**Background**
Busy households want floors swept, vacuumed and wiped while nobody is at home. We need a robot vacuum that maps its rooms by lidar and can also mop. It is sold with spares for the parts that wear fastest.

**Goals**
- Run 2.2 hours per charge in normal cleaning.
- Carry 0.4 kg of dust or water: at least 500 ml of dust when only vacuuming, 400 ml of water when mopping.
- Offer 2,000 Pa of suction at the fan.
- Travel at 0.25 m/s.
- Sweep to within 40 mm of a room corner.
- Cross 20 mm door thresholds square on, the most that DIN 18040-2 allows in accessible housing.
- Stop at a stair edge, and at a touch of less than 5 N.
- Emptying and changing worn parts need no tools. The battery may need a screwdriver.

**Constraints**
- 100,000 a year.
- Fits under furniture 120 mm off the floor and between legs 420 mm apart.
- At most 3.8 kg with nothing in it.
- Charges on our existing dock: 19 V through two contacts that press up from below, 74 mm apart and 44 mm behind the robot's foremost point. The dock sends a 38 kHz infrared beacon.
- Indoor floors with hair, grit and damp patches.
- Safety to IEC 60335-1 and 60335-2-2.
- Factory cost of at most 80 dollars, accessories included.
- The maker moulds and assembles small household appliances. Assembly is by hand with straight screwdrivers. Slides in moulds cost money and stoppages, so tools should open along one line wherever they can.

**Design reasoning**

**What the robot has to push, lift and feed**

The mass budget is 3.4 kg, so a full robot weighs 3.4 + 0.4 = 3.8 kg, or 37 N. If the two drive wheels carry all of it, each bears 19 N. The threshold is the hard case. A 35 mm radius wheel against a 20 mm edge has its axle √(35² − 15²) = 31.6 mm behind that edge, so lifting 19 N takes 0.60 N·m.

The power budget at full suction is 28 W for the fan, about 9 W for the roller, and 9 W for wheels, side brushes, scanner and electronics: 46 W. A 14.4 V, 5.2 Ah pack holds 75 Wh and would last 1.6 hours. Normal cleaning therefore runs the fan at about half power, 32 W in all, which gives 2.3 hours.

**A round body with one bay at the back**

A round body with both wheels on its centre line turns on the spot without swinging a corner into furniture. The skin has a radius of 174 mm, and the rubber strip stands out to 176.

Dust and water share a rear bay. A bin lifted out through the top would need a hatch beside the turret, and the mop could not slide in with its tank. The tank has its own small dust room and filter, so the robot still vacuums while it mops. Tray, latch cup, release button, spring and filter are the same in both containers, which saves moulds and serves the cost limit.

The scanner stands at the centre. Its motor hangs down to 57.5 mm, ahead of the bay. Over the bay's 72.5 mm ceiling, the unit would rise 15 mm and use up the whole 120 mm. Here the top plate lies at 85 mm and the turret ends at 105. Three posts carry the turret cap, and each shades about 9° of the view.

The battery lies 80 mm ahead of the axle to balance the container, and a caster carries the nose.

**Wheels that drop and still climb**

Each wheel hangs on an arm that pivots 55.8 mm ahead of the axle. It drops 30°, or 28 mm. A spring of about 11 N pulls a horn 38 mm above the pivot and presses the tyre down with about 7.5 N.

The motor lies on the pivot axis, so it turns with the arm but hardly moves its leads. It is a brushed 370 motor, chosen for cost. At 5,000 rpm and 60:1 the wheel turns at 83 rpm, or 0.30 m/s. Two stages would need 7.75:1 each. At the output's 0.8 module that is a 93-tooth wheel 74 mm across, larger than the tyre. Three stages of 4, 4 and 3.75 fit in a case 15.5 mm deep.

The driver's current limit allows 0.8 N·m at the wheel against the 0.60 needed. With about 15 % gear loss the motor gives 16 mN·m, above its rated 11.5, so this is for short climbs only.

PA6 and acetal gears alternate along the train, so no gear runs on its own material. The output spindle runs in a 688 ball bearing beside the wheel and a plain bore in the cover. The cases are glass-filled PA6.

**Getting a threshold under the nose**

A 32° ramp on the bumper starts 21 mm up and continues down two skids to the belly at 11 mm. Keels on the caster fork lead its roller up. The brush guard has its own 35° nose, which lifts the floating deck.

**Roller, corners and air**

The roller lies 10 mm ahead of the wheel axle, where the body's pitching moves it least. Its deck pivots 52 mm behind it and floats 5.6°, about 5 mm. Three rubber blades and three bristle rows slide into T slots of an extruded ABS core. A 385 motor turns it through 5.8:1 at 1,200 rpm.

A round body cannot enter a corner. Two side brushes reach 221 mm from the centre, while the corner lies 176 × √2 = 249 mm away, so with the brushes 4° off the diagonal about 29 mm stays unswept.

Air passes from the roller into the bin, up through mesh, sponge and pleated filter, along a flat duct to the fan, and out through foam and the right grille. The fan sits on the clean side, so it never meets grit. It is brushless because it runs for hours at up to 20,000 rpm; the wheel and brush motors are brushed, to hold the cost.

**Touch, stairs and dock**

The bumper floats on four pegs and gives 4 mm straight back or up to 45° to either side. Two light springs centre it, and two angled switches tell left from right. The front cliff sensors look down 23 mm ahead of the caster roller's axle, which leaves 23/300 = 0.08 s to react at full speed, less braking. Two plated brass pads meet the dock's contacts. Two infrared receivers look for its beacon through the bumper's window.

**Moulds at 100,000 a year**

Injection moulding suits nearly every housing at this volume. Most skins and ducts are ABS with walls of about 2 mm and draft of 0.6 to 1°. The chassis is flame-retardant PC-ABS because it carries battery and board, and so is the battery door, which shuts the pack in. The guard, bumper window and top plate are PC. Catches are formed through windows in their plates, without slides. Bin, tank and bumper do need slides for side openings. Most foam seals are die-cut, blades are pressed rubber, and the charging pads are stamped.

Motors, fan, scanner, sensors, pack, pump and bearings are bought.

**Leads, assembly and service**

The main board lies across the front, above the battery, with sockets along its edges. Looms to scanner and keys have loops, so the top can be lifted before they are unplugged. The roller lead has a 140 mm loop, so the deck is plugged in while still outside its well.

The chassis takes caster, sensors, wheel arms and their housings, then duct, fan and board. The finished top goes on with six screws from below, then the bumper and its lower strip. Deck, bottom cover, battery, roller and guard follow from underneath. Every screw goes in along a straight line; room for a straight screwdriver is to be tried.

The user squeezes two latches to free the guard and roller, pulls off the side brushes, and presses one button to release the container. Two screws open the battery door. Reaching the board takes longer: the bumper overlaps the top and must come off first.

**Check against the brief**

- Run time: not shown: 75/32 = 2.3 hours on a new pack against 2.2, but the 32 W is an estimate. Full suction gives 1.6 hours, and ageing will use up the small margin, so the pack must grow or the fan draw less.
- Dust: met by volume, about 800 ml below the tray against 500. How full the bin gets before suction falls is to be tested.
- Water: about 408 ml as drawn against 400, with so little to spare that wall tolerances can use it up. The tank's bulkhead must move forward.
- Suction: met at the fan by its 2,300 Pa rating against 2,000, in full mode only. Suction at the floor is to be tested.
- Speed: met, 0.30 m/s against 0.25, but only 0.11 m/s just after reversing or a turn on the spot, for the sake of stairs.
- Corners: met, 29 mm against 40, touching both walls.
- Thresholds: to be tested. Torque suffices, but a smooth tyre would slip on the edge, so the climb relies on 2 mm lugs. The ramp can also trip the bumper for an estimated 50 ms, which the controller must ignore. But in that time the robot runs 0.30 × 50 = 15 mm and the bumper gives only 4, so at a foot or a chair it would press on past 5 N. The controller therefore does so only at thresholds marked on its map with nothing standing in the way; any other touch stops the robot at once. Whether the scanner notices a foot there is to be tested, but its beam passes over the toes and one turret post shades it dead ahead. The two proximity sensors, 46 mm up, look 22.5° to either side, so one that looks straight ahead must be added or the ramp kept from tripping the bumper.
- Stairs: to be tested going forward. Just after reversing, the caster still points ahead, and only 9 of the 23 mm are left. The controller therefore keeps to 0.11 m/s, which again leaves 9/110 = 0.08 s, until the caster has swung round, over a distance to be found by test. The same limit holds after a turn on the spot, when the caster stands across and leaves 16 mm, or 16/300 = 0.05 s at full speed. No sensor looks down at the rear, so the controller reverses only over floor already crossed.
- Touch: about 3 N by estimate, to be tested. But stopping from 0.30 m/s within 4 mm takes 0.30²/(2 × 0.004) = 11 m/s², more than the tyres can grip, so the robot would then press past 5 N. It must slow before contact, or the bumper give further.
- Tool-free emptying and wear parts, battery by screwdriver: met.
- Spares: met, with two side brushes, a filter and a cleaning tool.
- Size: met, 105 mm high against 120, 352 mm across the body and 372 mm over the bristles against 420. They bend when the robot turns in a gap.
- Mass: not shown. The 3.4 kg against 3.8 is a budget; the parts' masses have to be added up. Balance with a full tank is to be weighed, since the water sits well behind the axle.
- Hair, grit and damp: to be tested, above all at the roller's ends and the caster.
- Dock: met on voltage, 19 V, and contact positions, 74 mm apart and 44 mm behind the front; homing is to be tested.
- Safety standards: to be tested. The battery door shuts the lithium pack in from below, where plain ABS would feed a fire, so it is moulded in the chassis's flame-retardant PC-ABS, which costs a little more.
- Factory cost: not costed; the parts have to be priced against the 80 dollars before release. Brushed motors, shared container parts and moulds with few slides serve it.

design.py (build123d, millimetres) builds the pieces and their assembly, and ends with product, the parts list, where each made piece names the folder of its shop programs. Its other words: bodies: what moves as one, the first standing still; joins: how the copies of a body hold; joints: a tree, each at 0 in the pose drawn; stops: copies that meet at the end of a range; couples: gears, screws, belts and cables; followers: pushed along until they touch; rolls: how it runs on the floor; springs: their two ends; cables: drawn only; order: each copy with the way it comes from, and how far; show: about six seconds of the product at work; along: threaded on before the wire is fixed; beside: lies by the product; limbs: a latch, tab or flap that bends as part of its piece; yearly: how many are made in a year; spec: the ratings, loads, sizes and flows of such a product; drives: what moves each axis; tools: tool points with their payload. Part 1 of 4:

FILE: design.py
"""Lidar robot vacuum with its mop module and spares. x forward, y left, z up, origin on the floor under the turret."""
import functools
from math import acos, atan2, cos, degrees, hypot, pi, radians, sin, tan

from build123d import *


# Moulding
WALL, THICK, THIN = 2, 2.5, 1.6
DRAFT, STEEP = 1, 0.6
PLAY = 0.2
BOSS, PILOT, CLEAR, HEAD_ROOM = 6, 2.3, 3.2, 7  # for 2.9 thread-forming screws
SMALL_BOSS, SMALL_PILOT, SMALL_CLEAR = 4.6, 1.7, 2.5  # for 2.2 thread-forming screws

# Skin
RADIUS, FOOT_RADIUS, BELLY_RADIUS, PROUD = 174, 173.4, 152, 176
BELLY, CHINE, SKIRT, SILL, BAND, TOP, HEIGHT = 11, 18, 19, 21.5, 70, 85, 105
PLATE_RADIUS, SHELL_TOP, SHELL_UNDER, LEDGE, LEDGE_RADIUS = 158, 82.5, 80.5, 76, 165.2
RIM = [(RADIUS, BAND), (171.1, TOP + 0.3, 1.2), (168.5, TOP, 2), (162.5, 82)]
SHELL_END, BUMPER_END = -9, -4.5
TURRET_RADIUS, CAP_EDGE, COLLAR_RADIUS, COLLAR_TOP, POST_CIRCLE = 44.5, 98.5, 45.5, 86.5, 40.5
KEY_X, KEY_LENGTH, KEY_WIDTH, KEY_PITCH, KEY_TRAVEL, KEY_PLAY = 100, 52, 20, 32, 0.25, 0.3
WINDOW_HALF, WINDOW_LOW, WINDOW_HIGH = 138, 35, 65
EYE_ANGLE, EYE_Z, EYE_WIDTH, EYE_HEIGHT = -75, 50, 23, 33
RUBBER_LOW, RUBBER_HIGH, RUBBER_HALF = 23.5, 32, 89.5
GRILLE_ANGLE, GRILLE_HALF, VENT, VENT_PITCH, VENT_LOW, VENT_ROWS, VENT_COLUMNS = 113, 20, 1.8, 5.4, 27.5, 12, 21

# Chassis
FLOOR, FLOOR_TOP, BOSS_TOP, CHASSIS_RADIUS, FLANK_RADIUS = 19.3, 21.8, 29.3, 165.8, 169
CEILING_TOP, CEILING_FRONT, BAY_HALF, BAY_FRONT, FLARE_TOP = 72.5, -62, 126, -47, 60
WELL_FRONT, WELL_HALF, WELL_TOP = 38, 101, 42
PACK_X, PACK_LENGTH, PACK_WIDTH, PACK_HEIGHT, PACK_Z, POCKET_TOP, PACK_PAD = 80.5, 134, 41, 37, 15.8, 55.3, 4
PACK_PLUG, PACK_PLUG_SIZE, PACK_PLUG_POST = (99.2, 40), (4.6, 12), (106.5, 40)
TOWER_TOP, DIMPLE_TOP, SEAT = 66, 74.7, 2.3
BOARD_Z, BOARD_REAR, BOARD_FRONT, BOARD_HALF, BOARD_CORNER, LAMINATE = 62, 61, 137, 79, 14, 1.6
KEY_BOARD_Z, KEY_BOARD_SIZE = 72.4, (48, 42)
CLIFF_SIZE, NEAR_RADIUS, NEAR_ANGLE = (8, 16), 159.5, 22.5
SWITCH_AT, SWITCH_CUTOUT, SWITCH_PANEL = (-59, 131.5), (12.9, 19.2), 1.2  # the panel cut-out of a 21 x 15 snap-in rocker
SPEAKER_D, SPEAKER_ANGLE, SPEAKER_FACE, SPEAKER_Z = 28, 118.5, 167.4, 37.5
RECEIVER_Z, WALL_SENSOR_Z = 43, 40


def both(*spots):
    """Each spot on the left and on the right."""
    return [(x, side * y) for x, y in spots for side in (1, -1)]


def polar(radius, angle, centre=(0, 0)):
    return centre[0] + radius * cos(radians(angle)), centre[1] + radius * sin(radians(angle))


TOWERS = both((126, 88), (-48, 151))
CEILING_SCREWS = both((-130, 60))
COVER_SCREWS = both((114, 24), (48, 56), (-28, 159), (-75, 139))
DOOR_SCREWS, DOOR_SIZE = both((PACK_X, 77.5)), (49, 169)
BOARD_TOWERS, BOARD_POSTS = both((116, 56)), both((80, 56))
KEY_BOARD_SCREWS = both((KEY_X, 16))
CLIFFS = both((152, 33), (78.5, 126))  # the front pair looks down 23 ahead of the caster's roller
RECEIVERS, NEAR_POSTS = both((150, 9)), both(polar(NEAR_RADIUS, NEAR_ANGLE))
WALL_SENSOR_POST = polar(159.5, EYE_ANGLE - 4.2)
TURRET_POSTS = [polar(POST_CIRCLE, a) for a in (0, 120, 240)]
PADS, PAD_SIZE, PAD_FLANGE, PAD_SHEET = both((132, 37)), (20, 14), 4, 0.4
CHARGE_BLOCK, CHARGE_EAR = (6, 8), 8.5
CHARGE_POSTS = [(x - CHARGE_EAR, y) for x, y in PADS]

# Sockets of the main board: x, y, the way that their lead leaves, pins
SOCKETS = {"left wheel": (71, 73, 90, 7), "left side cliff": (86.5, 73, 90, 4), "left brush": (97, 73, 90, 2), "battery": (112.5, 73, 90, 7),
           "right wheel": (71, -73, -90, 7), "right side cliff": (86.5, -73, -90, 4), "right brush": (97, -73, -90, 2), "wall sensor": (110, -73, -90, 4),
           "main switch": (66, 58, 180, 2), "speaker": (66, 46, 180, 2), "roller": (66, 34, 180, 4), "pump": (66.5, 23, 180, 3), "keys": (66, 0, 0, 5),
           "scanner": (66, -21, 180, 5), "bin": (66, -33, 180, 2), "fan": (66, -46, 180, 5),
           "left front cliff": (131.5, 57, 0, 5), "left bump": (131.5, 46, 0, 2), "charge": (131.5, 34.5, 0, 3), "left dock": (131.5, 22, 0, 3),
           "right dock": (131.5, -22, 0, 3), "right bump": (131.5, -46, 0, 2), "right front cliff": (131.5, -57, 0, 5)}

# Bumper
BUMP, SWAY, STRIP_RADIUS, STRIP_Z, GUIDE_PEG = 4, 45, 157, 16.8, 4  # it gives by BUMP in any direction within SWAY degrees of straight back
LUGS = both(*(polar(168.8, a) for a in (27, 48, 87.5)))  # the front screws lie behind the skids' heels
NOSE_X, NOSE_TOP, NOSE_RAMP, STRIP_NOSE, SKID_Y, SKID_HEEL, COVER_LEAD = 173.5, 21, 32, 169.5, 16, 156.5, 1.4  # a ramp and two skids lead a 20 mm sill under the belly
GUIDES = both((92, 131), (0, 157.5))
SPRING_Y, SPRING_Z, SPRING_SEAT, BUMPER_SPRING = 51, 26, 139, (6, 0.5, 18)  # outside, wire, fitted length
BUMP_SWITCH, MICRO_SIZE, MICRO_PEGS, LEVER_REACH, LEVER_PIVOT = (137, 70), (6.5, 12.8, 5.8), 6.5, 8.5, (3.85, -5.8)
BUMP_SEATS = [Pos(x, y) * Rot(0, 0, a) for (x, y), a in zip(both(BUMP_SWITCH), (SWAY, -SWAY))]  # a knock on one side presses that side's switch alone
LEVER_PRESSED, LEVER_TRAVEL = 20, 24

# Drive wheels
WHEEL_RADIUS, WHEEL_WIDTH, WHEEL_Y, RIM_RADIUS, LUG_COUNT, LUG_DEPTH = 35, 18, 117, 30, 20, 2
WHEEL_STAGES = [(0.5, 12, 48), (0.6, 12, 48), (0.8, 12, 45)]  # module, pinion, wheel
SHIFT, BACKLASH = 0.3, 0.12
SECOND_X, FIRST_X, ARM = (sum(m * (a + b) / 2 for m, a, b in WHEEL_STAGES[k:]) for k in (2, 1, 0))
CASE_Y, CASE_DEPTH, CASE_BIG, CASE_SMALL, COLLAR_D, STUB_D, DROP = 127.5, 15.5, 21.6, 14.5, 28, 8, 30
LEVELS = [(2.5, 5.5), (6, 9.5), (10, 15)]
CASE_SCREWS = [(-23, 0), (28, 19.6), (28, -19.6), (ARM + 10.4, 0)]
HORN_WIDTH, HORN_LENGTH, HORN_LEAN, HOOK_HEIGHT, HOOK_Z, HOOK_PEG, HOOK_X, ARM_SPRING = 7, 44.3, 15, 38, 6.8, 3, -6, (6.5, 0.7)
PEG_X = ARM + HOOK_HEIGHT * tan(radians(HORN_LEAN))
HOOD_TOP, HOOD_REAR, HOOD_FRONT, HOOD_NOSE, HOOD_IN, HOOD_STEP, HOOD_OUT = 74, -39.5, 40.4, 73.2, 104.3, 124.7, 149.8
HOOD_RELIEF = 26  # the front wall ends this high, clear of the tyre, which swings forward as it drops
HOOD_SCREWS = [(-44, 118), (-17.5, 154.2), (19, 154.2)]
WHEEL_SWITCH = (36.1, 124.5)  # behind the horn, which reaches its lever only in the last 5 degrees of the drop
MOTOR_370, MOTOR_385 = (24.4, 30.8, 2, 17, 3), (27.7, 38, 2.3, 16, 2.5)  # can, length, shaft, hole spacing, thread
GEAR_PIN, PIN_FOOT, HEX = 2, 0.8, 6.6
BEARING_OUT, BEARING_IN, LIP_OUT = -3.3, 1.7, -4.5  # the 688 bearing, and the lip that keeps it in

# Caster
CASTER_X, TRAIL, CASTER_RADIUS, CASTER_WIDTH, FORK_RADIUS, DOME_RADIUS, DOME_UNDER = 136, 7, 11, 14, 21, 22.5, 31
FORK_RIM, KEEL = 14, 4
STEM_D, STEM_FOOT, STEM_BOSS_TOP, CASTER_AXLE = 4, 23, 42, 3

# Side brushes
BRUSH_AT, BRUSH_REACH, HUB_RADIUS, HUB_TOP, SLEEVE_REACH, SLEEVE_D, TUFT_D, TUFT_Z, SOCKET = (93, 107), 79, 14, 16, 28, 5.4, 3.4, 7.5, 6
BRUSH_ANGLES = (92, -45)
SIDE_MOTOR_AT, SIDE_SCREWS = (101, 87), [(80, 90), (113, 105)]

# Roller and deck
ROLLER_X, ROLLER_RADIUS, CORE_RADIUS, ROLLER_LEFT, ROLLER_RIGHT, ROLLER_SQUARE, BLADE_SKEW, ROWS = 10, 20, 10, 81, -76.5, 6, 15, 3
CORE_HEX, SLOT_FLOOR, SLOT_ROOF, SLOT_HEAD, SLOT_NECK = 9, 6.6, 8.4, 4.2, 2.2
DECK_PIVOT, DECK_PIN, FLOAT, DECK_HALF, DECK_LOW, TUNNEL, GUARD_LOW = (-42, 22), 4.4, 5.6, 83.7, 8, 21.5, 5.8
ROLLER_STAGES = [(0.7, 12, 40), (0.8, 19, 33)]
IDLER_X, ROLLER_MOTOR_X = (sum(m * (a + b) / 2 for m, a, b in ROLLER_STAGES[k:]) for k in (1, 0))
BOX_Y, BOX_DEPTH, BOX_RADIUS, BOX_LEVELS, BOX_SEAT = 83.8, 12, 17, [(2.5, 6.5), (7, 11.5)], 46
BOX_SCREWS, BOX_FEET = [(9, 18), (9, -18), (ROLLER_MOTOR_X + 10, 14), (ROLLER_MOTOR_X + 10, -14)], [(ROLLER_X - 19.5, 76), (ROLLER_X + 19.5, 76)]
LATCH_X, LATCH_Y, LATCH_Z, LATCH_HALF, LATCH_ROOT, BARB, TAB_REACH, CAP_SIZE, CAP_LENGTH = -18, 50, 24, 6, 1.3, 0.7, 43, 13, 11
RAMP, RAMP_FOOT, RAMP_NOSE, RAMP_TOP = 35, 28.5, 37.2, 12.8  # the guard's nose rises above the belly, so a sill lifts the deck

# Scanner
HEAD_RADIUS, HEAD_TOP = 35, 98
SCANNER_Z, SCANNER_MOTOR_X, BELT_Z, BELT_D, BIG_PULLEY, SMALL_PULLEY = 70, 46, 75, 1.5, 30, 6
SCANNER_SCREWS = both((38, 30), (-30, 38))

# Air path
FAN_AT, FAN_RADIUS, FAN_LOW, FAN_HIGH, FAN_HEADING, NOZZLE_REACH, NOZZLE_LOW, INLET_D = (12, -70), 31, 61.4, 80, 222, 36, 70, 28
FAN_SCREWS, FAN_SEAT = [polar(35.6, a, FAN_AT) for a in (115, 303)], 64
DUCT_LOW, DUCT_TOP, DUCT_REAR, DUCT_HALF, DUCT_SCREWS = 49, 60, -37.5, 46, [(48, -32), (48, -80)] + both((-24, 98.5))
EXHAUST_SCREW, EXHAUST_SEAT, EXHAUST_MOUTH = (-51, -77), 74.5, (-71, -141)
PLENUM, PLENUM_FOOT, MUFFLER_Z, MUFFLER_THICK = (-44, -128.5), 24.3, 62.5, 5  # the corner of the room behind the right grille
BIN_SEAT = Pos(-35.2, -57) * Rot(0, 0, 180)  # of the switch that the bin's front presses
CONTACT_Y, CONTACT_Z, CONTACT_PITCH = 55, 45.8, 6
CONTACTS = [(CONTACT_Y + side * CONTACT_PITCH / 2, CONTACT_Z) for side in (1, -1)]

# Bin and tank
BIN_FRONT, BIN_NOSE, BIN_HALF, BIN_KEEL, BIN_TOP, BIN_KNEE, BIN_OUT = -40, 87, 125, 121.2, 67.3, 43, 150
GASKET, SQUEEZE = 6, 0.3  # foam seals lose this share of their thickness
MOUTH_HALF, MOUTH_REAR, MOUTH_FRONT = 79, -59, -44.6
FLAP_LENGTH, FLAP_LAND, FLAP_THICK, FLAP_SWING = 22, 3, 0.5, 30
TRAY_LOW, TRAY_TOP = 50, 60
SPIGOT_LOW, SPIGOT_INSET, TRAY_SEAL, BEAD = 47.6, 3.6, 2, 11
BUTTON_HALF, BUTTON_LOW, BUTTON_TOP, BUTTON_TRAVEL = 18, 55.1, 64.5, 3.5
FILTER_SIZE, PLEATS = (108, 50, 12), 33
FILTER_X, WELL_LOW, MESH, SPONGE, FILTER_SEAL = -77, 44, 0.5, 3, 4
OUTLET_HALF, OUTLET_LOW, OUTLET_HIGH = 44, 52, 58
HOOK_REAR, HOOK_FRONT, HOOK_HALF, NICHE_FRONT, LATCH_SPRING = -168, -164, 6, -159, (6, 0.45, 9.8)
LATCH_SPRING_X, CUP_LOW, CUP_FLOOR, CUP_REAR = -165, 51.8, 53.2, -170
CATCHES, FRONT_CATCHES, CATCH_HALF, CATCH_SWING = [(-68, 115, 45), (-68, -115, -45)], [(BIN_FRONT, 72, 0), (BIN_FRONT, -72, 0)], 4, 5.5
HINGE, HINGE_Y, HINGE_PIN, KNUCKLE, EAR, EAR_LOW, EAR_ROOT, LID_OPEN = (-36.8, 58), 75, (2, 10), 4.5, 3, 61.5, -90, 95
EARS = [sorted((side * a, side * b)) for side in (1, -1) for a, b in ((HINGE_Y + PLAY, HINGE_Y + EAR), (HINGE_Y - KNUCKLE - EAR, HINGE_Y - KNUCKLE - PLAY))]  # a fork round each knuckle
BULKHEAD_X, TANK_TOP, FILL_Z, FILL_D, PUMP_AT, LEAD_NOTCH = -89.6, 41.5, 31, 14, (-118, 0), (61, 39.6)  # 400 ml of water
WELD_Z, WELD_LEDGE, WELD_RIB, COVER_PLAY = 40.5, 1.6, 1.2, 0.3
CARRIER_PEGS, DRIPS = both((-84, 70)), [(20, 1.5), (75, 2.2)]
MOP_FRONT, MOP_RADIUS, MOP_CORNER, MOP_THICK, MOP_PRESS, BINDING = -70, 174, 7, 5, 1, 3
TOOL_LENGTH, TOOL_WIDTH, TOOL_THICK, TOOL_BRISTLES = 45, 19, 4, 18

# What lies beside the robot: x, y, heading
SPARE_FILTER, SPARE_BRUSHES, TOOL_AT, TANK_AT = (-154, 260, -32), [(-261, 77, 9), (-379, 41, 65)], (-217, 211, -72), (-132, -162, 75)

ADD, CUT, KEEP = Mode.ADD, Mode.SUBTRACT, Mode.INTERSECT


def outline(*points):
    """A closed outline; a third number rounds that corner."""
    with BuildSketch() as sketch:
        Polygon(*(p[:2] for p in points), align=None)
        for p in points:
            if len(p) > 2:
                fillet(sketch.vertices().sort_by_distance((p[0], p[1], 0))[0], p[2])
    return sketch.sketch


def mirrored(*points):
    """An outline that is symmetric about X, from its left half."""
    return outline(*points, *((p[0], -p[1], *p[2:]) for p in reversed(points)))


def rect(x0, x1, y0, y1, r=0):
    return outline(*((x, y, r)[:3 if r else 2] for x, y in ((x0, y0), (x1, y0), (x1, y1), (x0, y1))))


def pad(at, size, r=0, more=0):
    """A rectangle about a spot, larger all round by more."""
    return rect(at[0] - size[0] / 2 - more, at[0] + size[0] / 2 + more, at[1] - size[1] / 2 - more, at[1] + size[1] / 2 + more, r)


def link(a, ra, b, rb):
    """Two circles and what lies between their tangents."""
    way, lean = degrees(atan2(b[1] - a[1], b[0] - a[0])), degrees(acos((ra - rb) / hypot(b[0] - a[0], b[1] - a[1])))
    with BuildSketch() as sketch:
        with BuildLine():
            ThreePointArc(polar(ra, way + lean, a), polar(ra, way + 180, a), polar(ra, way - lean, a))
            Line(polar(ra, way - lean, a), polar(rb, way - lean, b))
            ThreePointArc(polar(rb, way - lean, b), polar(rb, way, b), polar(rb, way + lean, b))
            Line(polar(rb, way + lean, b), polar(ra, way + lean, a))
        make_face()
    return sketch.sketch


def oval(length, width, x=0):
    return link((x - (length - width) / 2, 0), width / 2, (x + (length - width) / 2, 0), width / 2)


def drawn(sketch, z0, z1, draft):
    """The solid that a sketch at z0 sweeps toward z1, narrowing by the draft."""
    with BuildPart() as solid:
        extrude(sketch, amount=abs(z1 - z0), taper=draft)
    return Pos(0, 0, z0) * (solid.part if z1 > z0 else solid.part.mirror(Plane.XY))


def prism(sketch, z0, z1, draft=DRAFT, mode=ADD, on=Plane.XY):
    add(on * drawn(sketch, z0, z1, draft), mode=mode)


def across(sketch, y0, y1, mode=ADD):
    """Extrudes a side view (x, z) from y0 to y1."""
    prism(sketch, -y0, -y1, 0, mode, Plane.XZ)


def posts(spots, d, z0, z1, draft=DRAFT, mode=ADD, on=Plane.XY):
    """Round bosses or holes, d across at z0 and narrowing toward z1."""
    height, way = abs(z1 - z0), 1 if z1 > z0 else -1
    tip = d / 2 - height * tan(radians(draft))
    bases = [Plane((x, y, z0), z_dir=(0, 0, way), x_dir=(0.6, 0.8, 0)) for x, y in spots]
    add([on * (Solid.make_cone(d / 2, tip, height, p) if draft else Solid.make_cylinder(d / 2, height, p)) for p in bases], mode=mode)


def holes(spots, d, z0, z1, on=Plane.XY):
    posts(spots, d, z0, z1, 0, CUT, on)


def pilots(spots, d, mouth, end):
    """Deep cored holes, d across halfway and drafted from their mouth."""
    posts(spots, d + abs(end - mouth) * tan(radians(STEEP)), mouth, end, STEEP, CUT)


def turned(*profile, start=180, sweep=360, mode=ADD, at=(0, 0)):
    """Revolves a profile (radius, z) about the upright through at."""
    with BuildPart() as solid:
        revolve(Plane.XZ * outline(*profile), Axis.Z, sweep)
    add(Pos(*at) * Rot(0, 0, start) * solid.part, mode=mode)


def fence(outer, inner, z0, z1, draft=STEEP):
    """A wall that stands on z0 and thins toward z1: outer at its foot, inner at its crest."""
    with BuildPart() as wall:
        prism(outer, z0, z1, draft)
        prism(inner, z1, z0, draft, CUT)
    add(wall.part)


def teeth(module, count, shift, pinion):
    """Involute spur teeth at 20 degrees. A pinion has a tooth toward -X, a wheel a gap toward +X."""
    pitch, angle = module * count / 2, radians(20)
    base, tip, root = pitch * cos(angle), pitch + module * (1 + shift), pitch - module * (1.25 - shift)
    involute = lambda a: tan(a) - a
    half = lambda r: degrees((pi / 2 + 2 * shift * tan(angle) - BACKLASH) / count + involute(angle) - involute(acos(min(base / r, 1))))
    low = max(base, root)
    flank = [low, (low + tip) / 2, tip]
    with BuildSketch() as sketch:
        with BuildLine():
            edges = []
            for k in range(count):
                a = (180 if pinion else 180 / count) + 360 * k / count
                for side in (-1, 1):
                    edges.append(Edge.make_three_point_arc(*(polar(r, a + side * half(r)) for r in flank)))
                    if low > root:
                        edges.append(Edge.make_line(polar(root, a + side * half(low)), polar(low, a + side * half(low))))
                edges.append(Edge.make_line(polar(tip, a - half(tip)), polar(tip, a + half(tip))))
                edges.append(Edge.make_line(polar(root, a + half(low)), polar(root, a + 360 / count - half(low))))
            add(edges)
        make_face()
    return sketch.sketch


def regular(across_flats, sides, turn=0):
    return outline(*(polar(across_flats / 2 / cos(pi / sides), turn + 360 * (k + 0.5) / sides) for k in range(sides)))


def wall_radius(z):
    """The outside of the round wall, which leans out as it rises."""
    return FOOT_RADIUS + (RADIUS - FOOT_RADIUS) * (z - SKIRT) / (BAND - SKIRT)


def handed(part):
    with BuildPart() as other:
        add(part.mirror(Plane.XZ))
    return other.part


O = [(0, 0)]
FORWARD = Plane.YZ  # sketches in (y, z), drawn along +x


# ---------------------------------------------------------------- body

def bay_plan(more, front):
    flare = BIN_FRONT + BIN_NOSE + (3 + more) * 2 ** 0.5
    return mirrored((front, flare - front), (flare - BAY_HALF - more, BAY_HALF + more), (-190, BAY_HALF + more))


def wheel_opening(side, rear, front, nose, step):
    return outline(*((x, side * y) for x, y in ((rear, 106.7), (front, 106.7), (front, step), (nose, step), (nose, 143), (nose - 4, 147.4), (rear, 147.4))))


def tab_stop():
    """The height at which the deck's tab ends its float."""
    return DECK_PIVOT[1] + (WELL_FRONT + THICK - DECK_PIVOT[0]) * tan(radians(FLOAT)) - (DECK_PIVOT[1] - BELLY - 2 * WALL) / cos(radians(FLOAT))


def float_room(at, radius):
    """What a round peg of the bumper sweeps. The springs centre it in the V at the front."""
    with BuildSketch() as room:
        Polygon(at, *(polar(BUMP, 180 + a, at) for a in (-SWAY, 0, SWAY)), align=None)
        offset(amount=radius)
    return room.sketch


def switch_pegs(seat):
    """The spots of a microswitch's two pegs."""
    return [tuple((seat * Pos(-1.5, s * MICRO_PEGS / 2)).position)[:2] for s in (1, -1)]


def plenum_walls():
    """They shut the exhaust in behind the right grille, and carry the muffler."""
    (x, y), top = PLENUM, SHELL_UNDER - PLAY
    with BuildPart() as walls:
        prism(outline((-109, y), (x, y), (x, -180), (x + THICK, -180), (x + THICK, y + THICK), (-109, y + THICK)), FLOOR, top, STEEP)
        turned((0, FLOOR), (FLANK_RADIUS, FLOOR), (FLANK_RADIUS, PLENUM_FOOT), (171.3, PLENUM_FOOT), (170.8, BAND - 2.7), (FLANK_RADIUS, BAND - 2.7), (FLANK_RADIUS - 0.15, LEDGE - PLAY),
               (154.7, LEDGE - PLAY), (154.6, top), (0, top), start=0, mode=KEEP)
        prism(rect(EXHAUST_MOUTH[0] - 0.4, 0, EXHAUST_MOUTH[1] - 0.4, 0), top, NOZZLE_LOW - PLAY, DRAFT, CUT)
        for rib in (-60, -92):
            prism(rect(rib - 1.1, rib + 1.1, y - 7, y + 1.5), FLOOR, MUFFLER_Z, STEEP)
    return walls.part


def make_chassis():
    with BuildPart() as bay:
        prism(bay_plan(THICK, BAY_FRONT), FLOOR, CEILING_TOP, STEEP)
        posts(O, 342, FLOOR, CEILING_TOP, STEEP, KEEP)
        prism(rect(CEILING_FRONT, 0, -140, 140), CEILING_TOP + 1, FLARE_TOP, DRAFT, CUT)
    with BuildPart() as front_wall:
        turned((CHASSIS_RADIUS - THICK, FLOOR_TOP), (CHASSIS_RADIUS, FLOOR_TOP), (CHASSIS_RADIUS - 0.55, LEDGE), (CHASSIS_RADIUS - THICK + 0.55, LEDGE))
        prism(rect(-190, 15, -190, 190), LEDGE + 1, FLOOR, STEEP, CUT)
        for y0, y1 in ((23, 90), (116, 152)):  # room for sensors, springs, switches and the wheel housings
            for side in (1, -1):
                prism(rect(60, 190, *sorted((side * y0, side * y1))), LEDGE + 1, FLOOR, STEEP, CUT)
        prism(rect(140, 190, -16, 16), LEDGE + 1, RECEIVER_Z - 1, STEEP, CUT)
        prism(rect(24, 70, -190, -140), LEDGE + 1, 30, STEEP, CUT)
    with BuildPart() as cradle:  # of the speaker, behind the left grille
        prism(rect(SPEAKER_FACE - 2.6, SPEAKER_FACE, -14.5, 14.5), FLOOR_TOP, SPEAKER_Z - 5)
        holes([(0, SPEAKER_Z)], SPEAKER_D + 0.06, SPEAKER_FACE - 3, SPEAKER_FACE + 1, FORWARD)
    with BuildPart() as chassis:
        posts(O, 2 * FLANK_RADIUS, FLOOR, FLOOR_TOP, 0)
        prism(rect(SHELL_END, 190, -190, 190), FLOOR, FLOOR_TOP, 0, CUT)
        posts(O, 2 * CHASSIS_RADIUS, FLOOR, FLOOR_TOP, 0)
        add(front_wall.part)
        for start in (side * GRILLE_ANGLE + end * (GRILLE_HALF - 2.45) - 0.5 for side in (1, -1) for end in (1, -1)):  # lugs that locate the grilles' tongues
            turned((FLANK_RADIUS - 1, FLOOR), (FLANK_RADIUS + 2, FLOOR), (FLANK_RADIUS + 2, FLOOR_TOP), (FLANK_RADIUS - 1, FLOOR_TOP), start=start, sweep=1)
        # roller well and bin bay
        prism(rect(-56, WELL_FRONT + THICK, -WELL_HALF - THICK, WELL_HALF + THICK), FLOOR, WELL_TOP, STEEP)
        prism(rect(-60, WELL_FRONT + 0.25, -WELL_HALF - 0.25, WELL_HALF + 0.25), WELL_TOP, FLOOR, STEEP, CUT)
        add([bay.part, plenum_walls()])
        prism(bay_plan(0, BAY_FRONT + 4), FLOOR, BAND, STEEP, CUT)
        x, z, r = *DECK_PIVOT, DECK_PIN / 2 + PLAY
        for side in (1, -1):
            across(outline((x - r, FLOOR), (x + r, FLOOR), (x + r, z), (x - r, z)), side * (WELL_HALF - 1), side * (WELL_HALF + THICK + 0.5), CUT)
            holes([DECK_PIVOT], 2 * r, -side * (WELL_HALF - 1), -side * (WELL_HALF + THICK + 0.5), Plane.XZ)
        prism(rect(WELL_FRONT - 1, TAB_REACH + 3, -9, 9), FLOOR, tab_stop(), DRAFT, CUT)
        for side in (1, -1):  # walls that close the flanks
            with BuildPart() as end:
                prism(rect(SHELL_END - 3, SHELL_END - 0.5, *sorted((side * 153, side * 170.6))), FLOOR, BAND - 0.5, STEEP)
            add(end.part)
        # battery pocket and caster dome
        pack = (PACK_WIDTH, PACK_LENGTH)
        prism(pad((PACK_X, 0), pack, 5, 1 + THICK), FLOOR, POCKET_TOP, STEEP)
        posts([(CASTER_X, 0)], 2 * (DOME_RADIUS + THICK), FLOOR, DOME_UNDER + THICK)
        posts([(CASTER_X, 0)], 9, DOME_UNDER, STEM_BOSS_TOP)
        # bosses and towers
        low = COVER_SCREWS + DOOR_SCREWS + CHARGE_POSTS + both(*HOOD_SCREWS, *SIDE_SCREWS)
        posts(low, BOSS + 0.3, FLOOR_TOP, BOSS_TOP)
        posts(TOWERS, 12.6, FLOOR_TOP, TOWER_TOP)
        posts(BOARD_TOWERS, 9.6, FLOOR_TOP, BOARD_Z)
        posts(DUCT_SCREWS, 9.2, FLOOR, DUCT_LOW)
        posts([PACK_PLUG_POST], 9.2, FLOOR_TOP, POCKET_TOP)
        posts(BOARD_POSTS, BOSS + 0.3, POCKET_TOP, BOARD_Z)
        posts(RECEIVERS, BOSS + 0.3, DOME_UNDER + THICK, RECEIVER_Z)
        posts([WALL_SENSOR_POST] + NEAR_POSTS, BOSS + 0.3, FLOOR_TOP, WALL_SENSOR_Z, STEEP)
        posts(CEILING_SCREWS, 11.5, CEILING_TOP, DIMPLE_TOP)
        add(Rot(0, 0, SPEAKER_ANGLE) * cradle.part)
        prism(pad((PACK_X, 0), pack, 2.5, 1), FLOOR, POCKET_TOP - THICK, STEEP, CUT)
        prism(pad(PACK_PLUG, PACK_PLUG_SIZE, 0, 0.1), POCKET_TOP - THICK, POCKET_TOP, 0, CUT)
        posts([(CASTER_X, 0)], 2 * DOME_RADIUS, FLOOR, DOME_UNDER, mode=CUT)
        pilots([(CASTER_X, 0)], STEM_D + PLAY, STEM_BOSS_TOP, DOME_UNDER)
        posts(TOWERS, 8.4, FLOOR, TOWER_TOP - SEAT, mode=CUT)
        posts(BOARD_TOWERS, 5.4, FLOOR, BOARD_Z - 9, mode=CUT)
        posts(DUCT_SCREWS, 5, FLOOR, DUCT_LOW - 9, mode=CUT)
        posts([PACK_PLUG_POST], 5, FLOOR, POCKET_TOP - 9, mode=CUT)
        holes(CEILING_SCREWS, HEAD_ROOM, BAND, DIMPLE_TOP - SEAT)
        holes(TOWERS + CEILING_SCREWS, CLEAR, FLOOR, DIMPLE_TOP)
        for spots, top, end in ((low, BOSS_TOP, FLOOR), (BOARD_TOWERS, BOARD_Z, BOARD_Z - 9), (BOARD_POSTS, BOARD_Z, POCKET_TOP - THICK), (DUCT_SCREWS, DUCT_LOW, DUCT_LOW - 9),
                                ([PACK_PLUG_POST], POCKET_TOP, POCKET_TOP - 9), (RECEIVERS, RECEIVER_Z, DOME_UNDER), ([WALL_SENSOR_POST] + NEAR_POSTS, WALL_SENSOR_Z, FLOOR)):
            pilots(spots, PILOT, top, end)
        # wheel openings, with the saddles of the arms
        for side in (1, -1):
            prism(wheel_opening(side, -37, 41, 64, 124), FLOOR, FLOOR_TOP, 0, CUT)
            prism(pad((ARM, side * 121.8), (22, 2.5)), FLOOR_TOP, 25.5)
            holes([(ARM, WHEEL_RADIUS)], COLLAR_D + PLAY, -side * 118.5, -side * 124.5, Plane.XZ)
            prism(pad((ARM, side * 148.8), (7.6, 2)), FLOOR_TOP, WHEEL_RADIUS - 2.6, STEEP)
            holes([(ARM, WHEEL_RADIUS)], STUB_D + PLAY, -side * 147, -side * 151, Plane.XZ)
        # bumper: spring seats, switch pegs, guide openings, room for its lugs
        for side in (1, -1):
            y = side * SPRING_Y
            prism(rect(SPRING_SEAT - 2, SPRING_SEAT + 0.1, y - 5.5, y + 5.5), FLOOR_TOP, SPRING_Z + 4)
            for rib in (-4.5, 4.5):
                prism(rect(SPRING_SEAT - 1, SPRING_SEAT + 5, y + rib - 0.9, y + rib + 0.9), FLOOR_TOP, SPRING_Z + 3)
            posts([(y, SPRING_Z)], 4, SPRING_SEAT - 1, SPRING_SEAT + 4, 0, on=FORWARD)
            prism(rect(SPRING_SEAT + 0.1, SPRING_SEAT + 5, y - 2.5, y + 2.5), FLOOR, FLOOR_TOP, 0, CUT)
        for seat in BUMP_SEATS:
            posts(switch_pegs(seat), 1.9, FLOOR_TOP, FLOOR_TOP + 3, 0)
        for at in GUIDES:
            prism(float_room(at, GUIDE_PEG / 2), FLOOR, FLOOR_TOP, 0, CUT)
        for x, y in LUGS:
            prism(float_room((x, y), 3.7), FLOOR, FLOOR_TOP, 0, CUT)
            prism(link((x - 1, y), 3.6, (x + 6, y), 3.6), FLOOR, FLOOR_TOP, 0, CUT)
        # holes for sensors, brush posts, the charge contacts, the main switch and the bin's hook
        for at in CLIFFS:
            prism(pad(at, CLIFF_SIZE, 1), FLOOR, FLOOR_TOP, 0, CUT)
        holes(both(BRUSH_AT), 10, FLOOR, FLOOR_TOP)
        for at in PADS:
            prism(pad(at, CHARGE_BLOCK, 0, 0.1), FLOOR, FLOOR_TOP, 0, CUT)
        prism(pad(SWITCH_AT, SWITCH_CUTOUT), FLOOR, FLOOR_TOP, 0, CUT)
        prism(pad(SWITCH_AT, SWITCH_CUTOUT, 1, 1.5), FLOOR + SWITCH_PANEL, FLOOR_TOP, 0, CUT)
        prism(rect(HOOK_REAR - PLAY, HOOK_FRONT + 1, -HOOK_HALF - 1, HOOK_HALF + 1), BAND, CEILING_TOP, 0, CUT)
        # ribs on the ceiling, and ribs that hold the charging pads down
        ribs = [rect(x, CEILING_FRONT - 3, y - 0.8, y + 0.8) for x, y in both((-152, 15), (-145, 40), (-108, 104))] + [rect(x - 0.8, x + 0.8, -half, half) for x, half in ((-72, 103), (-116, 47), (-141, 40))]
        add([drawn(rib, CEILING_TOP, CEILING_TOP + 4.6, DRAFT) for rib in ribs])
        for x, y in PADS:
            for s in (1, -1):
                prism(pad((x + 6, y + s * (PAD_SIZE[1] + PAD_FLANGE) / 2), (6, 1.8)), FLOOR, BELLY + WALL + PAD_SHEET)
    return chassis.part


def belly_line(inset):
    """The underside as (radius, z), from the axis to the chine."""
    return [(0, BELLY + inset), (BELLY_RADIUS - 0.2 * inset, BELLY + inset), (FOOT_RADIUS - inset, CHINE + 0.7 * inset)]


def screw_wells(spots, low):
    """Wells that bring the heads of screws from below up to the chassis."""
    posts(spots, 11, low, FLOOR)
    posts(spots, HEAD_ROOM, BELLY, FLOOR - WALL, mode=CUT)
    holes(spots, CLEAR, BELLY, FLOOR)


def belly_form(inset):
    """The room over the underside, up to the sill."""
    with BuildPart() as form:
        turned(*belly_line(inset), (FOOT_RADIUS + 0.05 - inset, SILL), (0, SILL))
    return form.part


def nose_ramp(x, z):
    """The side view of what lies ahead of x, and under a ramp that runs from z there down to the belly."""
    return outline((x, z), (x - (z - BELLY) / tan(radians(NOSE_RAMP)), BELLY), (190, BELLY), (190, SILL), (x, SILL))


def make_bottom_cover():
    top = BELLY + WALL
    with BuildPart() as cover:
        posts(COVER_SCREWS, 11, BELLY + 1, FLOOR)
        for side in (1, -1):  # rails that the bin slides on
            prism(rect(-119, -78, *sorted((side * (BIN_KEEL + 0.3), side * (BIN_KEEL + 2.5)))), BELLY + 1, SILL)
        add(belly_form(1), mode=KEEP)
        turned(*belly_line(0), (FOOT_RADIUS + 0.05, SILL), (FOOT_RADIUS - WALL + 0.05, SILL), *reversed(belly_line(WALL)))
        with BuildPart() as rim:
            prism(rect(SHELL_END, 190, -190, 190), SILL + 1, BELLY - 1, DRAFT)
            posts(O, 322, BELLY - 1, SILL + 1, 0, CUT)
        add(rim.part, mode=CUT)
        prism(mirrored((-69, 117), (-73.4, BIN_KEEL + PLAY), (-190, BIN_KEEL + PLAY)), SILL + 1, BELLY - 1, STEEP, CUT)
        prism(rect(-62.5, WELL_FRONT + 0.8, -WELL_HALF + 0.2, WELL_HALF - 0.2, 2), BELLY, top, 0, CUT)
        prism(pad((PACK_X, 0), DOOR_SIZE, 4.3, 0.3), BELLY, top, 0, CUT)
        for side in (1, -1):
            prism(wheel_opening(side, -34, 44, 56, 126), BELLY, FLOOR, 0, CUT)
            prism(pad((DECK_PIVOT[0], side * (WELL_HALF + 1.3)), (DECK_PIN, 2)), top, DECK_PIVOT[1] - DECK_PIN / 2 - 0.05)
        posts(COVER_SCREWS, HEAD_ROOM, BELLY, FLOOR - WALL, mode=CUT)
        holes(COVER_SCREWS, CLEAR, BELLY, FLOOR)
        holes(TOWERS, 8.4, BELLY, FLOOR)  # the driver reaches the top's screws with this cover on
        holes([(CASTER_X, 0)], 2 * DOME_RADIUS, BELLY, FLOOR)
        holes(both(BRUSH_AT), 2 * HUB_RADIUS + 2, BELLY, FLOOR)
        for at in CLIFFS[2:]:
            prism(pad(at, CLIFF_SIZE, 1.5, -1.2), BELLY, FLOOR, 0, CUT)
        for x, y in CLIFFS[:2]:  # these windows are open to the front
            prism(pad((x + 10, y), (CLIFF_SIZE[0] + 20, CLIFF_SIZE[1]), 1.5, -1.2), BELLY, FLOOR, 0, CUT)
        across(nose_ramp(BELLY_RADIUS, BELLY + COVER_LEAD), -CLIFFS[0][1], CLIFFS[0][1], CUT)  # room for the bumper's skids
        for at in PADS:
            prism(pad(at, (PAD_SIZE[0], PAD_SIZE[1] + 0.6), 0, PLAY), BELLY, top, 0, CUT)
        prism(pad(SWITCH_AT, (16, 22), 1), BELLY, FLOOR, 0, CUT)
    return cover.part


def make_battery_door():
    with BuildPart() as door:
        prism(pad((0, 0), DOOR_SIZE, 4), BELLY, BELLY + WALL, 0)
        fence(pad((0, 0), (PACK_WIDTH, PACK_LENGTH), 4, 2.8), pad((0, 0), (PACK_WIDTH, PACK_LENGTH), 2.4, 1.2), BELLY + WALL, FLOOR)
        screw_wells([(0, y) for _, y in DOOR_SCREWS], BELLY + WALL)
    return door.part


def make_battery_pad():
    with BuildPart() as foam:
        prism(pad((0, 0), (PACK_WIDTH - 3, PACK_LENGTH - 4), 3), 0, PACK_PAD, 0)
    return foam.part


def make_charging_pad():
    t, half, rise = PAD_SHEET, PAD_SIZE[1] / 2, WALL + 0.8
    left = [(half + PAD_FLANGE, 0), (half, 0, t), (half, -rise, 2 * t)]
    back = [(half - t, t - rise, t), (half - t, t, 2 * t), (half + PAD_FLANGE, t)]
    flip = lambda points: [(-p[0], *p[1:]) for p in reversed(points)]
    with BuildPart() as strip:
        prism(outline(*left, *flip(left), *flip(back), *back), -PAD_SIZE[0] / 2, PAD_SIZE[0] / 2, 0, on=FORWARD)
    return strip.part


def make_top_shell():
    with BuildPart() as rim:
        turned(*RIM, (162.2, LEDGE + WALL), (160, LEDGE + WALL), (160, LEDGE), (164.1, LEDGE), (164.3, 80.6), (169.5, 82.9), (RADIUS - WALL, BAND), start=0)
        across(outline((SHELL_END, BAND - 1), (190, BAND - 1), (190, TOP + 1), (SHELL_END - 0.3, TOP + 1)), -190, 190, CUT)
    with BuildPart() as ledge:
        turned((160, LEDGE), (LEDGE_RADIUS, LEDGE), (LEDGE_RADIUS, LEDGE + WALL), (160, LEDGE + WALL), start=-90, sweep=180)
    with BuildPart() as shell:
        inner = HEAD_RADIUS + 1.5
        turned((inner, COLLAR_TOP - WALL), (inner, COLLAR_TOP), (COLLAR_RADIUS - 0.1, COLLAR_TOP, 0.8), (COLLAR_RADIUS, SHELL_TOP), (157, SHELL_TOP), (157.2, LEDGE + WALL),
               (161, LEDGE + WALL), (161, LEDGE), (155.2, LEDGE), (155, SHELL_UNDER), (COLLAR_RADIUS - 1.7, SHELL_UNDER), (COLLAR_RADIUS - 1.8, COLLAR_TOP - WALL), start=0)
        add([rim.part, ledge.part])
        holes(TURRET_POSTS, CLEAR, SHELL_UNDER, COLLAR_TOP)
        prism(oval(KEY_LENGTH - 0.8, KEY_WIDTH - 0.8, KEY_X), SHELL_UNDER, SHELL_TOP, 0, CUT)
        # bosses and ribs
        posts(TOWERS[:2], BOSS + 0.3, SHELL_UNDER, TOWER_TOP, STEEP)
        posts(TOWERS[2:], BOSS + 0.3, LEDGE, TOWER_TOP, STEEP)
        pilots(TOWERS[:2], PILOT, TOWER_TOP, SHELL_UNDER)
        pilots(TOWERS[2:], PILOT, TOWER_TOP, LEDGE)
        for spots, seat in ((CEILING_SCREWS, DIMPLE_TOP), (SCANNER_SCREWS, SCANNER_Z + 3), (KEY_BOARD_SCREWS, KEY_BOARD_Z + LAMINATE), ([EXHAUST_SCREW], EXHAUST_SEAT)):
            posts(spots, BOSS + 0.3, SHELL_UNDER, seat)
            pilots(spots, PILOT, seat, SHELL_TOP)
        for a in (0, 35, -35):
            add(Rot(0, 0, a) * drawn(rect(-150, -66, -0.6, 0.6), SHELL_UNDER, SHELL_UNDER - 2.8, DRAFT))
    return shell.part


def make_top_plate():
    with BuildPart() as plate:
        hole = COLLAR_RADIUS + PLAY
        turned((hole, SHELL_TOP), (PLATE_RADIUS, SHELL_TOP), (PLATE_RADIUS, TOP, 1.5), (hole, TOP))
        prism(oval(KEY_LENGTH + 0.1, KEY_WIDTH + 0.1, KEY_X), SHELL_TOP, TOP, 0, CUT)
    return plate.part


def make_turret_cap():
    with BuildPart() as cap:
        r = TURRET_RADIUS
        turned((0, HEIGHT), (r - 0.15, HEIGHT, 1.5), (r, CAP_EDGE), (r - WALL, CAP_EDGE), (r - WALL - 0.1, HEIGHT - WALL), (0, HEIGHT - WALL))
        posts(TURRET_POSTS, BOSS + 0.3, HEIGHT - WALL, COLLAR_TOP, STEEP)
        pilots(TURRET_POSTS, PILOT, COLLAR_TOP, HEIGHT - WALL)
    return cap.part


def make_key_bezel():
    with BuildPart() as bezel:
        prism(oval(KEY_LENGTH, KEY_WIDTH), SHELL_TOP, TOP + 0.2, 0)
        prism(oval(KEY_LENGTH - 2.6, KEY_WIDTH - 2.6), SHELL_TOP, TOP + 0.2, 0, CUT)
    return bezel.part


def make_key():
    with BuildPart() as key:
        flange = SHELL_TOP - KEY_PLAY  # clear of the bezel, so that no tolerance holds a switch down
        prism(oval(KEY_LENGTH - 1.2, KEY_WIDTH - 1.2), flange - 1.2, flange, 0)
        prism(oval(KEY_LENGTH - 3, KEY_WIDTH - 3), flange, TOP, 0)
        prism(oval(KEY_LENGTH - 5.6, KEY_WIDTH - 5.6), flange - 1.2, TOP - 1.4, 0, CUT)
        posts([(-KEY_PITCH / 2, 0), (KEY_PITCH / 2, 0)], 2.4, TOP - 1.4, KEY_BOARD_Z + LAMINATE + 4.3)
    return key.part


def make_grille():
    with BuildPart() as grille:
        low, high = SILL + 0.1, BAND - 0.1
        turned((wall_radius(low), low), (wall_radius(high), high), (wall_radius(high) - WALL, high), (wall_radius(low) - WALL, low), start=-GRILLE_HALF, sweep=2 * GRILLE_HALF)
        tongue = dict(start=3 - GRILLE_HALF, sweep=2 * GRILLE_HALF - 6)
        turned((169.2, FLOOR + 0.3), (171.2, FLOOR + 0.3), (171.2, low), (172.4, low), (172.4, low + 2.3), (169.2, low + 2.2), **tongue)
        turned((169.4, high - 2.2), (173, high - 2.3), (173, high), (171.3, high), (171.3, high + 2.3), (169.4, high + 2.3), **tongue)
        vents = [((k - (n - 1) / 2) * VENT_PITCH, VENT_LOW + row * VENT_PITCH / 2) for row in range(VENT_ROWS) for n in [VENT_COLUMNS - row % 2] for k in range(n)]
        holes(vents, VENT, 160, 180, FORWARD)
    return grille.part


def window_cut():
    """The window's opening, drawn back from ahead of the nose."""
    more = 0.65
    return FORWARD * drawn(rect(-WINDOW_HALF - more, WINDOW_HALF + more, WINDOW_LOW - more, WINDOW_HIGH + more, 3 + more), RADIUS + 20, 95, STEEP)


EYE = Plane(polar(RADIUS, EYE_ANGLE) + (EYE_Z,), x_dir=(0, 0, 1), z_dir=polar(1, EYE_ANGLE) + (0,))


def eye_cut():
    """The wall sensor's opening, drawn from the right."""
    return Plane(EYE.offset(-1.75).origin, x_dir=(0, 0, 1), z_dir=(0, -1, 0)) * drawn(oval(EYE_HEIGHT, EYE_WIDTH - 0.15), -6, 40, 0)


def make_bumper():
    with BuildPart() as bumper:
        turned((FOOT_RADIUS, SKIRT), (RADIUS, BAND), (RADIUS - 1.1, BAND), (RADIUS - 1.25, BAND + 1), (RADIUS - 2.2, BAND + 1), (RADIUS - WALL - 0.2, BAND),
               (wall_radius(RUBBER_HIGH) - WALL - 0.2, RUBBER_HIGH), (FOOT_RADIUS - 3.15, RUBBER_HIGH - 3), (FOOT_RADIUS - 3.3, SKIRT))
        across(outline((-190, SKIRT - 1), (BUMPER_END, SKIRT - 1), (BUMPER_END + 0.6, BAND + 2), (-190, BAND + 2)), -190, 190, CUT)
        add(window_cut(), mode=CUT)
        add(eye_cut(), mode=CUT)
        across(nose_ramp(NOSE_X, NOSE_TOP), -190, 190, CUT)
        # lugs for the lower strip, spring seats and switch fingers
        posts(LUGS, BOSS + 0.3, SKIRT, SKIRT + 9)
        pilots(LUGS, PILOT, SKIRT + 9, SKIRT)
        seat = SPRING_SEAT + 0.1 + BUMPER_SPRING[2]
        with BuildPart() as inside:
            for side, switch in zip((1, -1), BUMP_SEATS):
                prism(rect(seat - 0.05, seat + WALL, side * SPRING_Y - 4, side * SPRING_Y + 4), FLOOR_TOP + 0.4, SPRING_Z + 4)
                prism(rect(seat + 1, RADIUS, side * SPRING_Y - 1, side * SPRING_Y + 1), FLOOR_TOP + 0.4, SPRING_Z + 4)
                posts([(side * SPRING_Y, SPRING_Z)], 4, seat + 1, seat - 4, 0, on=FORWARD)
                face = LEVER_REACH + PLAY  # broad enough to slide across the lever
                for finger in (pad((face + WALL / 2, side * 3), (WALL, 9)), pad((face + 11, side * 3), (20, WALL))):
                    add(switch * drawn(finger, FLOOR_TOP + 0.4, FLOOR_TOP + 6, DRAFT))
            posts(O, 2 * FOOT_RADIUS - 2, SKIRT, BAND, 0, KEEP)
        add(inside.part)
    return bumper.part


def make_bumper_rim():
    with BuildPart() as rim:
        turned(*RIM, (162.5, 79.9), (169.3, 82.8), (RADIUS - 2.3, BAND + 2.6), (RADIUS - 2.2, BAND + 1), (RADIUS - 1.22, BAND + 1), (RADIUS - 1.07, BAND))
        across(outline((-190, BAND - 1), (BUMPER_END + 0.55, BAND - 1), (BUMPER_END + 0.85, TOP + 1), (-190, TOP + 1)), -190, 190, CUT)
    return rim.part

def make_bumper_window():
    low, high = WINDOW_LOW - 2.5, WINDOW_HIGH + 2.5
    with BuildPart() as window:
        sill, head = WINDOW_LOW + 0.42, WINDOW_HIGH - 0.42
        turned((wall_radius(sill), sill + 0.08), (wall_radius(head), head - 0.08), (wall_radius(head) - 2.2, head), (wall_radius(sill) - 2.2, sill))
        with BuildPart(mode=KEEP):
            prism(rect(-WINDOW_HALF + 0.35, WINDOW_HALF - 0.35, WINDOW_LOW + 0.3, WINDOW_HIGH - 0.3, 2.8), 100, 110, STEEP, on=FORWARD)
            prism(rect(110, 190, -190, 190), low, high, 0)
        with BuildPart() as flange:
            turned((wall_radius(low) - 2.2, low), (wall_radius(high) - 2.2, high), (wall_radius(high) - 3.4, high), (wall_radius(low) - 3.4, low), start=-53.8, sweep=107.6)
        add(flange.part)
    return window.part


def make_wall_eye():
    with BuildPart() as eye:
        prism(oval(EYE_HEIGHT - 0.1, EYE_WIDTH - 0.1), -0.7, -2.8, 0)
        prism(oval(EYE_HEIGHT - 0.1, EYE_WIDTH - 0.1), -2.8, -6.2, 15)
        prism(oval(EYE_HEIGHT - 2.5, EYE_WIDTH - 2.5), -0.7, -5, 12, CUT)
    return eye.part


def make_bumper_rubber():
    with BuildPart() as rubber:
        turned((wall_radius(RUBBER_LOW), RUBBER_LOW), (PROUD, RUBBER_LOW + 0.6, 1), (PROUD, RUBBER_HIGH - 0.6, 1), (wall_radius(RUBBER_HIGH), RUBBER_HIGH), start=-RUBBER_HALF, sweep=2 * RUBBER_HALF)
    return rubber.part


def make_bumper_strip():
    with BuildPart() as strip:
        turned((STRIP_RADIUS, STRIP_Z), (FOOT_RADIUS - 1.2, STRIP_Z), (FOOT_RADIUS, STRIP_Z + 1.2), (FOOT_RADIUS, SKIRT), (STRIP_RADIUS, SKIRT))
        prism(rect(-190, BUMPER_END, -190, 190), STRIP_Z, SKIRT, 0, CUT)
        holes([(CASTER_X + BUMP - 1, 0)], 2 * (FORK_RADIUS + BUMP - 0.5), STRIP_Z, SKIRT)
        for x, y in CLIFFS[:2]:
            prism(pad((x - BUMP, y), (CLIFF_SIZE[0] + 3.5 * BUMP, CLIFF_SIZE[1] + 2 * BUMP), 2), STRIP_Z, SKIRT, 0, CUT)
        prism(rect(STRIP_NOSE, 190, -190, 190), STRIP_Z, SKIRT, 0, CUT)
        for side in (1, -1):  # the skids carry on the bumper's bevel without a step
            prism(rect(SKID_HEEL, NOSE_X, side * SKID_Y - WALL / 2, side * SKID_Y + WALL / 2), SKIRT, BELLY)
        across(nose_ramp(NOSE_X, NOSE_TOP), -190, 190, CUT)
        posts(GUIDES, 2 * GUIDE_PEG, STRIP_Z, SKIRT, 0)
        posts(GUIDES, GUIDE_PEG, SKIRT, FLOOR_TOP - 0.1, 0)
        holes(LUGS, CLEAR, STRIP_Z, SKIRT)
    return strip.part


def coil(outside, wire, length):
    with BuildPart() as spring:
        posts(O, outside, 0, length, 0)
        holes(O, outside - 2 * wire, 0, length)
    return spring.part


def make_bumper_spring():
    return coil(*BUMPER_SPRING)


def make_main_board():
    with BuildPart() as board:
        prism(mirrored((BOARD_FRONT, BOARD_HALF - BOARD_CORNER), (BOARD_FRONT - BOARD_CORNER, BOARD_HALF), (BOARD_REAR, BOARD_HALF)), 0, LAMINATE, 0)
        holes(BOARD_TOWERS + BOARD_POSTS, CLEAR, 0, LAMINATE)
    return board.part


def make_key_board():
    with BuildPart() as board:
        prism(pad((0, 0), KEY_BOARD_SIZE), 0, LAMINATE, 0)
        holes([(0, y) for _, y in KEY_BOARD_SCREWS], CLEAR, 0, LAMINATE)
    return board.part


# ---------------------------------------------------------------- wheel modules and caster
# Pieces of an arm lie with X forward from the axle, Y up on the right side, and Z outward from the case's back.

def case_plan(inset=0):
    return link((0, 0), CASE_BIG - inset, (ARM, 0), CASE_SMALL - inset)


def motor_holes(x, motor):
    return [(x, side * motor[3] / 2) for side in (1, -1)]


HORN = Pos(ARM, 0) * Rot(0, 0, -HORN_LEAN)


@functools.cache
def make_right_gear_case():
    pins = [(FIRST_X, 0), (SECOND_X, 0)]
    with BuildPart() as case:
        prism(case_plan(), 0, CASE_DEPTH, STEEP)
        prism(case_plan(1.65), CASE_DEPTH, WALL, STEEP, CUT)
        posts(CASE_SCREWS, SMALL_BOSS + 0.3, 0, CASE_DEPTH, STEEP)
        prism(rect(CASE_SCREWS[-1][0], ARM + CASE_SMALL - 1, -2.4, 2.4), 0, CASE_DEPTH, STEEP)
        pilots(CASE_SCREWS, SMALL_PILOT - 0.08, CASE_DEPTH, WALL + 2)
        # horn with the spring's peg; it swings as far behind the upright as it leans ahead
        half = HORN_WIDTH / 2
        add(HORN * drawn(outline((-half, CASE_SMALL - 1), (half, CASE_SMALL - 1), (half, HORN_LENGTH, 3), (-half, HORN_LENGTH)), 0, 3, 0))
        posts([(PEG_X, HOOK_HEIGHT)], HOOK_PEG, 3, 10.5, STEEP)
        # trunnion round the motor, seat of the 688 bearing, bosses of the gear pins
        turned((MOTOR_370[0] / 2 + 0.1, 0), (COLLAR_D / 2 + 0.04, 0), (COLLAR_D / 2 - 0.04, -7.5), (COLLAR_D / 2 - 0.4, -8), (MOTOR_370[0] / 2 + 0.2, -8), at=(ARM, 0))
        posts(O, 20, 0, LIP_OUT)
        posts(O, 20, WALL, 3.3)
        turned((0, LIP_OUT), (6.8, LIP_OUT), (6.8, BEARING_OUT), (7.98, BEARING_OUT), (7.98, -0.5), (8.04, BEARING_IN), (8.3, 3.3), (0, 3.3), mode=CUT)
        posts(pins[:1], 5.5, WALL, LEVELS[0][0] - PLAY)
        posts(pins[1:], 5.5, WALL, LEVELS[1][0] - PLAY)
        holes(pins, GEAR_PIN + 0.05, PIN_FOOT, CASE_DEPTH)
        holes([(ARM, 0)], 6.6, 0, WALL)
        holes(motor_holes(ARM, MOTOR_370), CLEAR, 0, WALL)
    return case.part


def make_left_gear_case():
    return handed(make_right_gear_case())


def make_gear_cover():
    top, pins = CASE_DEPTH + WALL, [(FIRST_X, 0), (SECOND_X, 0)]
    with BuildPart() as cover:
        prism(case_plan(1.75), CASE_DEPTH, CASE_DEPTH - 1, 0)  # the lap that keeps the grease in
        prism(case_plan(2.75), CASE_DEPTH, CASE_DEPTH - 1, 0, CUT)
        for gap in (rect(-30, 34, -30, 30), rect(ARM, ARM + 30, -3, 3)):
            prism(gap, CASE_DEPTH - 1, CASE_DEPTH, 0, CUT)
        prism(case_plan(0.15), CASE_DEPTH, top, 0)
        posts(CASE_SCREWS, SMALL_BOSS + 0.3, CASE_DEPTH, top, 0)
        posts(pins[:1], 5.5, CASE_DEPTH, LEVELS[1][1] + PLAY)
        posts(pins[1:] + O, 9, CASE_DEPTH, LEVELS[2][1] + PLAY, 0)
        posts(O, 10, top, top + 1.6)
        turned((0, top), (5.5, top), (5.5, top + 2.2), (STUB_D / 2, top + 2.2), (STUB_D / 2, top + 4.4), (STUB_D / 2 - 0.4, top + 4.8), (0, top + 4.8), at=(ARM, 0))
        posts([(ARM, 0)], 4.6, CASE_DEPTH, top + 3.2, mode=CUT)
        holes(O, 6 + PLAY, 0, top + 0.4)
        holes(pins, GEAR_PIN + 0.05, 0, top - 0.6)
        holes(CASE_SCREWS, SMALL_CLEAR, CASE_DEPTH, top)
    return cover.part


def pinion(stage, z0, z1, shaft):
    with BuildPart() as gear:
        prism(teeth(stage[0], stage[1], SHIFT, True), z0, z1, 0)
        holes(O, shaft - 0.05, z0, z1)
    return gear.part


def cluster(driven, driving, low, high, shift=SHIFT):
    """A wheel with the next stage's pinion on it, running on a pin."""
    with BuildPart() as gear:
        prism(teeth(driven[0], driven[2], -SHIFT, False), *low, 0)
        root, hub = driven[0] * (driven[2] / 2 - 1.25 - SHIFT), driving[0] * (driving[1] / 2 + 1.6)
        turned((hub, low[1]), (hub + 0.1, low[0] + THIN), (root - 1.7, low[0] + THIN), (root - 1.6, low[1]), mode=CUT)
        prism(teeth(driving[0], driving[1], shift, True), low[1], high[1], 0)
        if driving[1] > 16:
            turned((2.8, high[1]), (2.9, low[0] + THIN), (4.9, low[0] + THIN), (5, high[1]), mode=CUT)
        holes(O, GEAR_PIN + 0.15, low[0], high[1])
    return gear.part


def make_wheel_pinion():
    return pinion(WHEEL_STAGES[0], LEVELS[0][0] - 0.2, LEVELS[0][1] + 0.5, MOTOR_370[2])


def make_first_gear():
    return cluster(*WHEEL_STAGES[:2], *LEVELS[:2])


def make_second_gear():
    return cluster(*WHEEL_STAGES[1:], *LEVELS[1:])


def make_output_gear():
    (module, _, count), (low, high) = WHEEL_STAGES[2], LEVELS[2]
    with BuildPart() as gear:
        prism(teeth(module, count, -SHIFT, False), low, high, 0)
        turned((5.2, high), (5.3, low + WALL), (14.6, low + WALL), (14.7, high), mode=CUT)
        turned((0, -3.5), (3.8, -3.5), (4.02, -3.2), (4.02, BEARING_IN), (4.9, BEARING_IN), (5, low), (5, high), (3, high), (3, high + 2.4), (2.7, high + 2.7), (0, high + 2.7))
        prism(regular(HEX, 6), -3.5, -11.5, STEEP)
        posts(O, 3.8, high + 2.7, 0, STEEP, CUT)
        pilots(O, PILOT, -11.5, 0)
    return gear.part


@functools.cache
def make_wheel_hub():
    z0, z1 = (WHEEL_Y + s * WHEEL_WIDTH / 2 - CASE_Y for s in (-1, 1))
    web, mid = z0 + 6, (z0 + z1) / 2
    with BuildPart() as hub:
        turned((0, web), (RIM_RADIUS - 2.3, web), (RIM_RADIUS - 2.2, z0), (RIM_RADIUS - 0.15, z0), (RIM_RADIUS, mid - 1), (RIM_RADIUS + 1, mid - 1), (RIM_RADIUS + 1, mid + 1), (RIM_RADIUS, mid + 1),
               (RIM_RADIUS - 0.15, z1), (RIM_RADIUS - 2.1, z1), (RIM_RADIUS - 2.3, web + WALL), (6, web + WALL), (5.85, -3.5), (0, -3.5))
        for a in range(0, 360, 60):
            add(Rot(0, 0, a) * drawn(rect(5, RIM_RADIUS - 1.5, -0.7, 0.7), web + WALL, -5, STEEP))
        prism(regular(HEX + 0.1, 6), -3.5, web + WALL, STEEP, CUT)
        holes(O, CLEAR, web, web + WALL)
    return hub.part
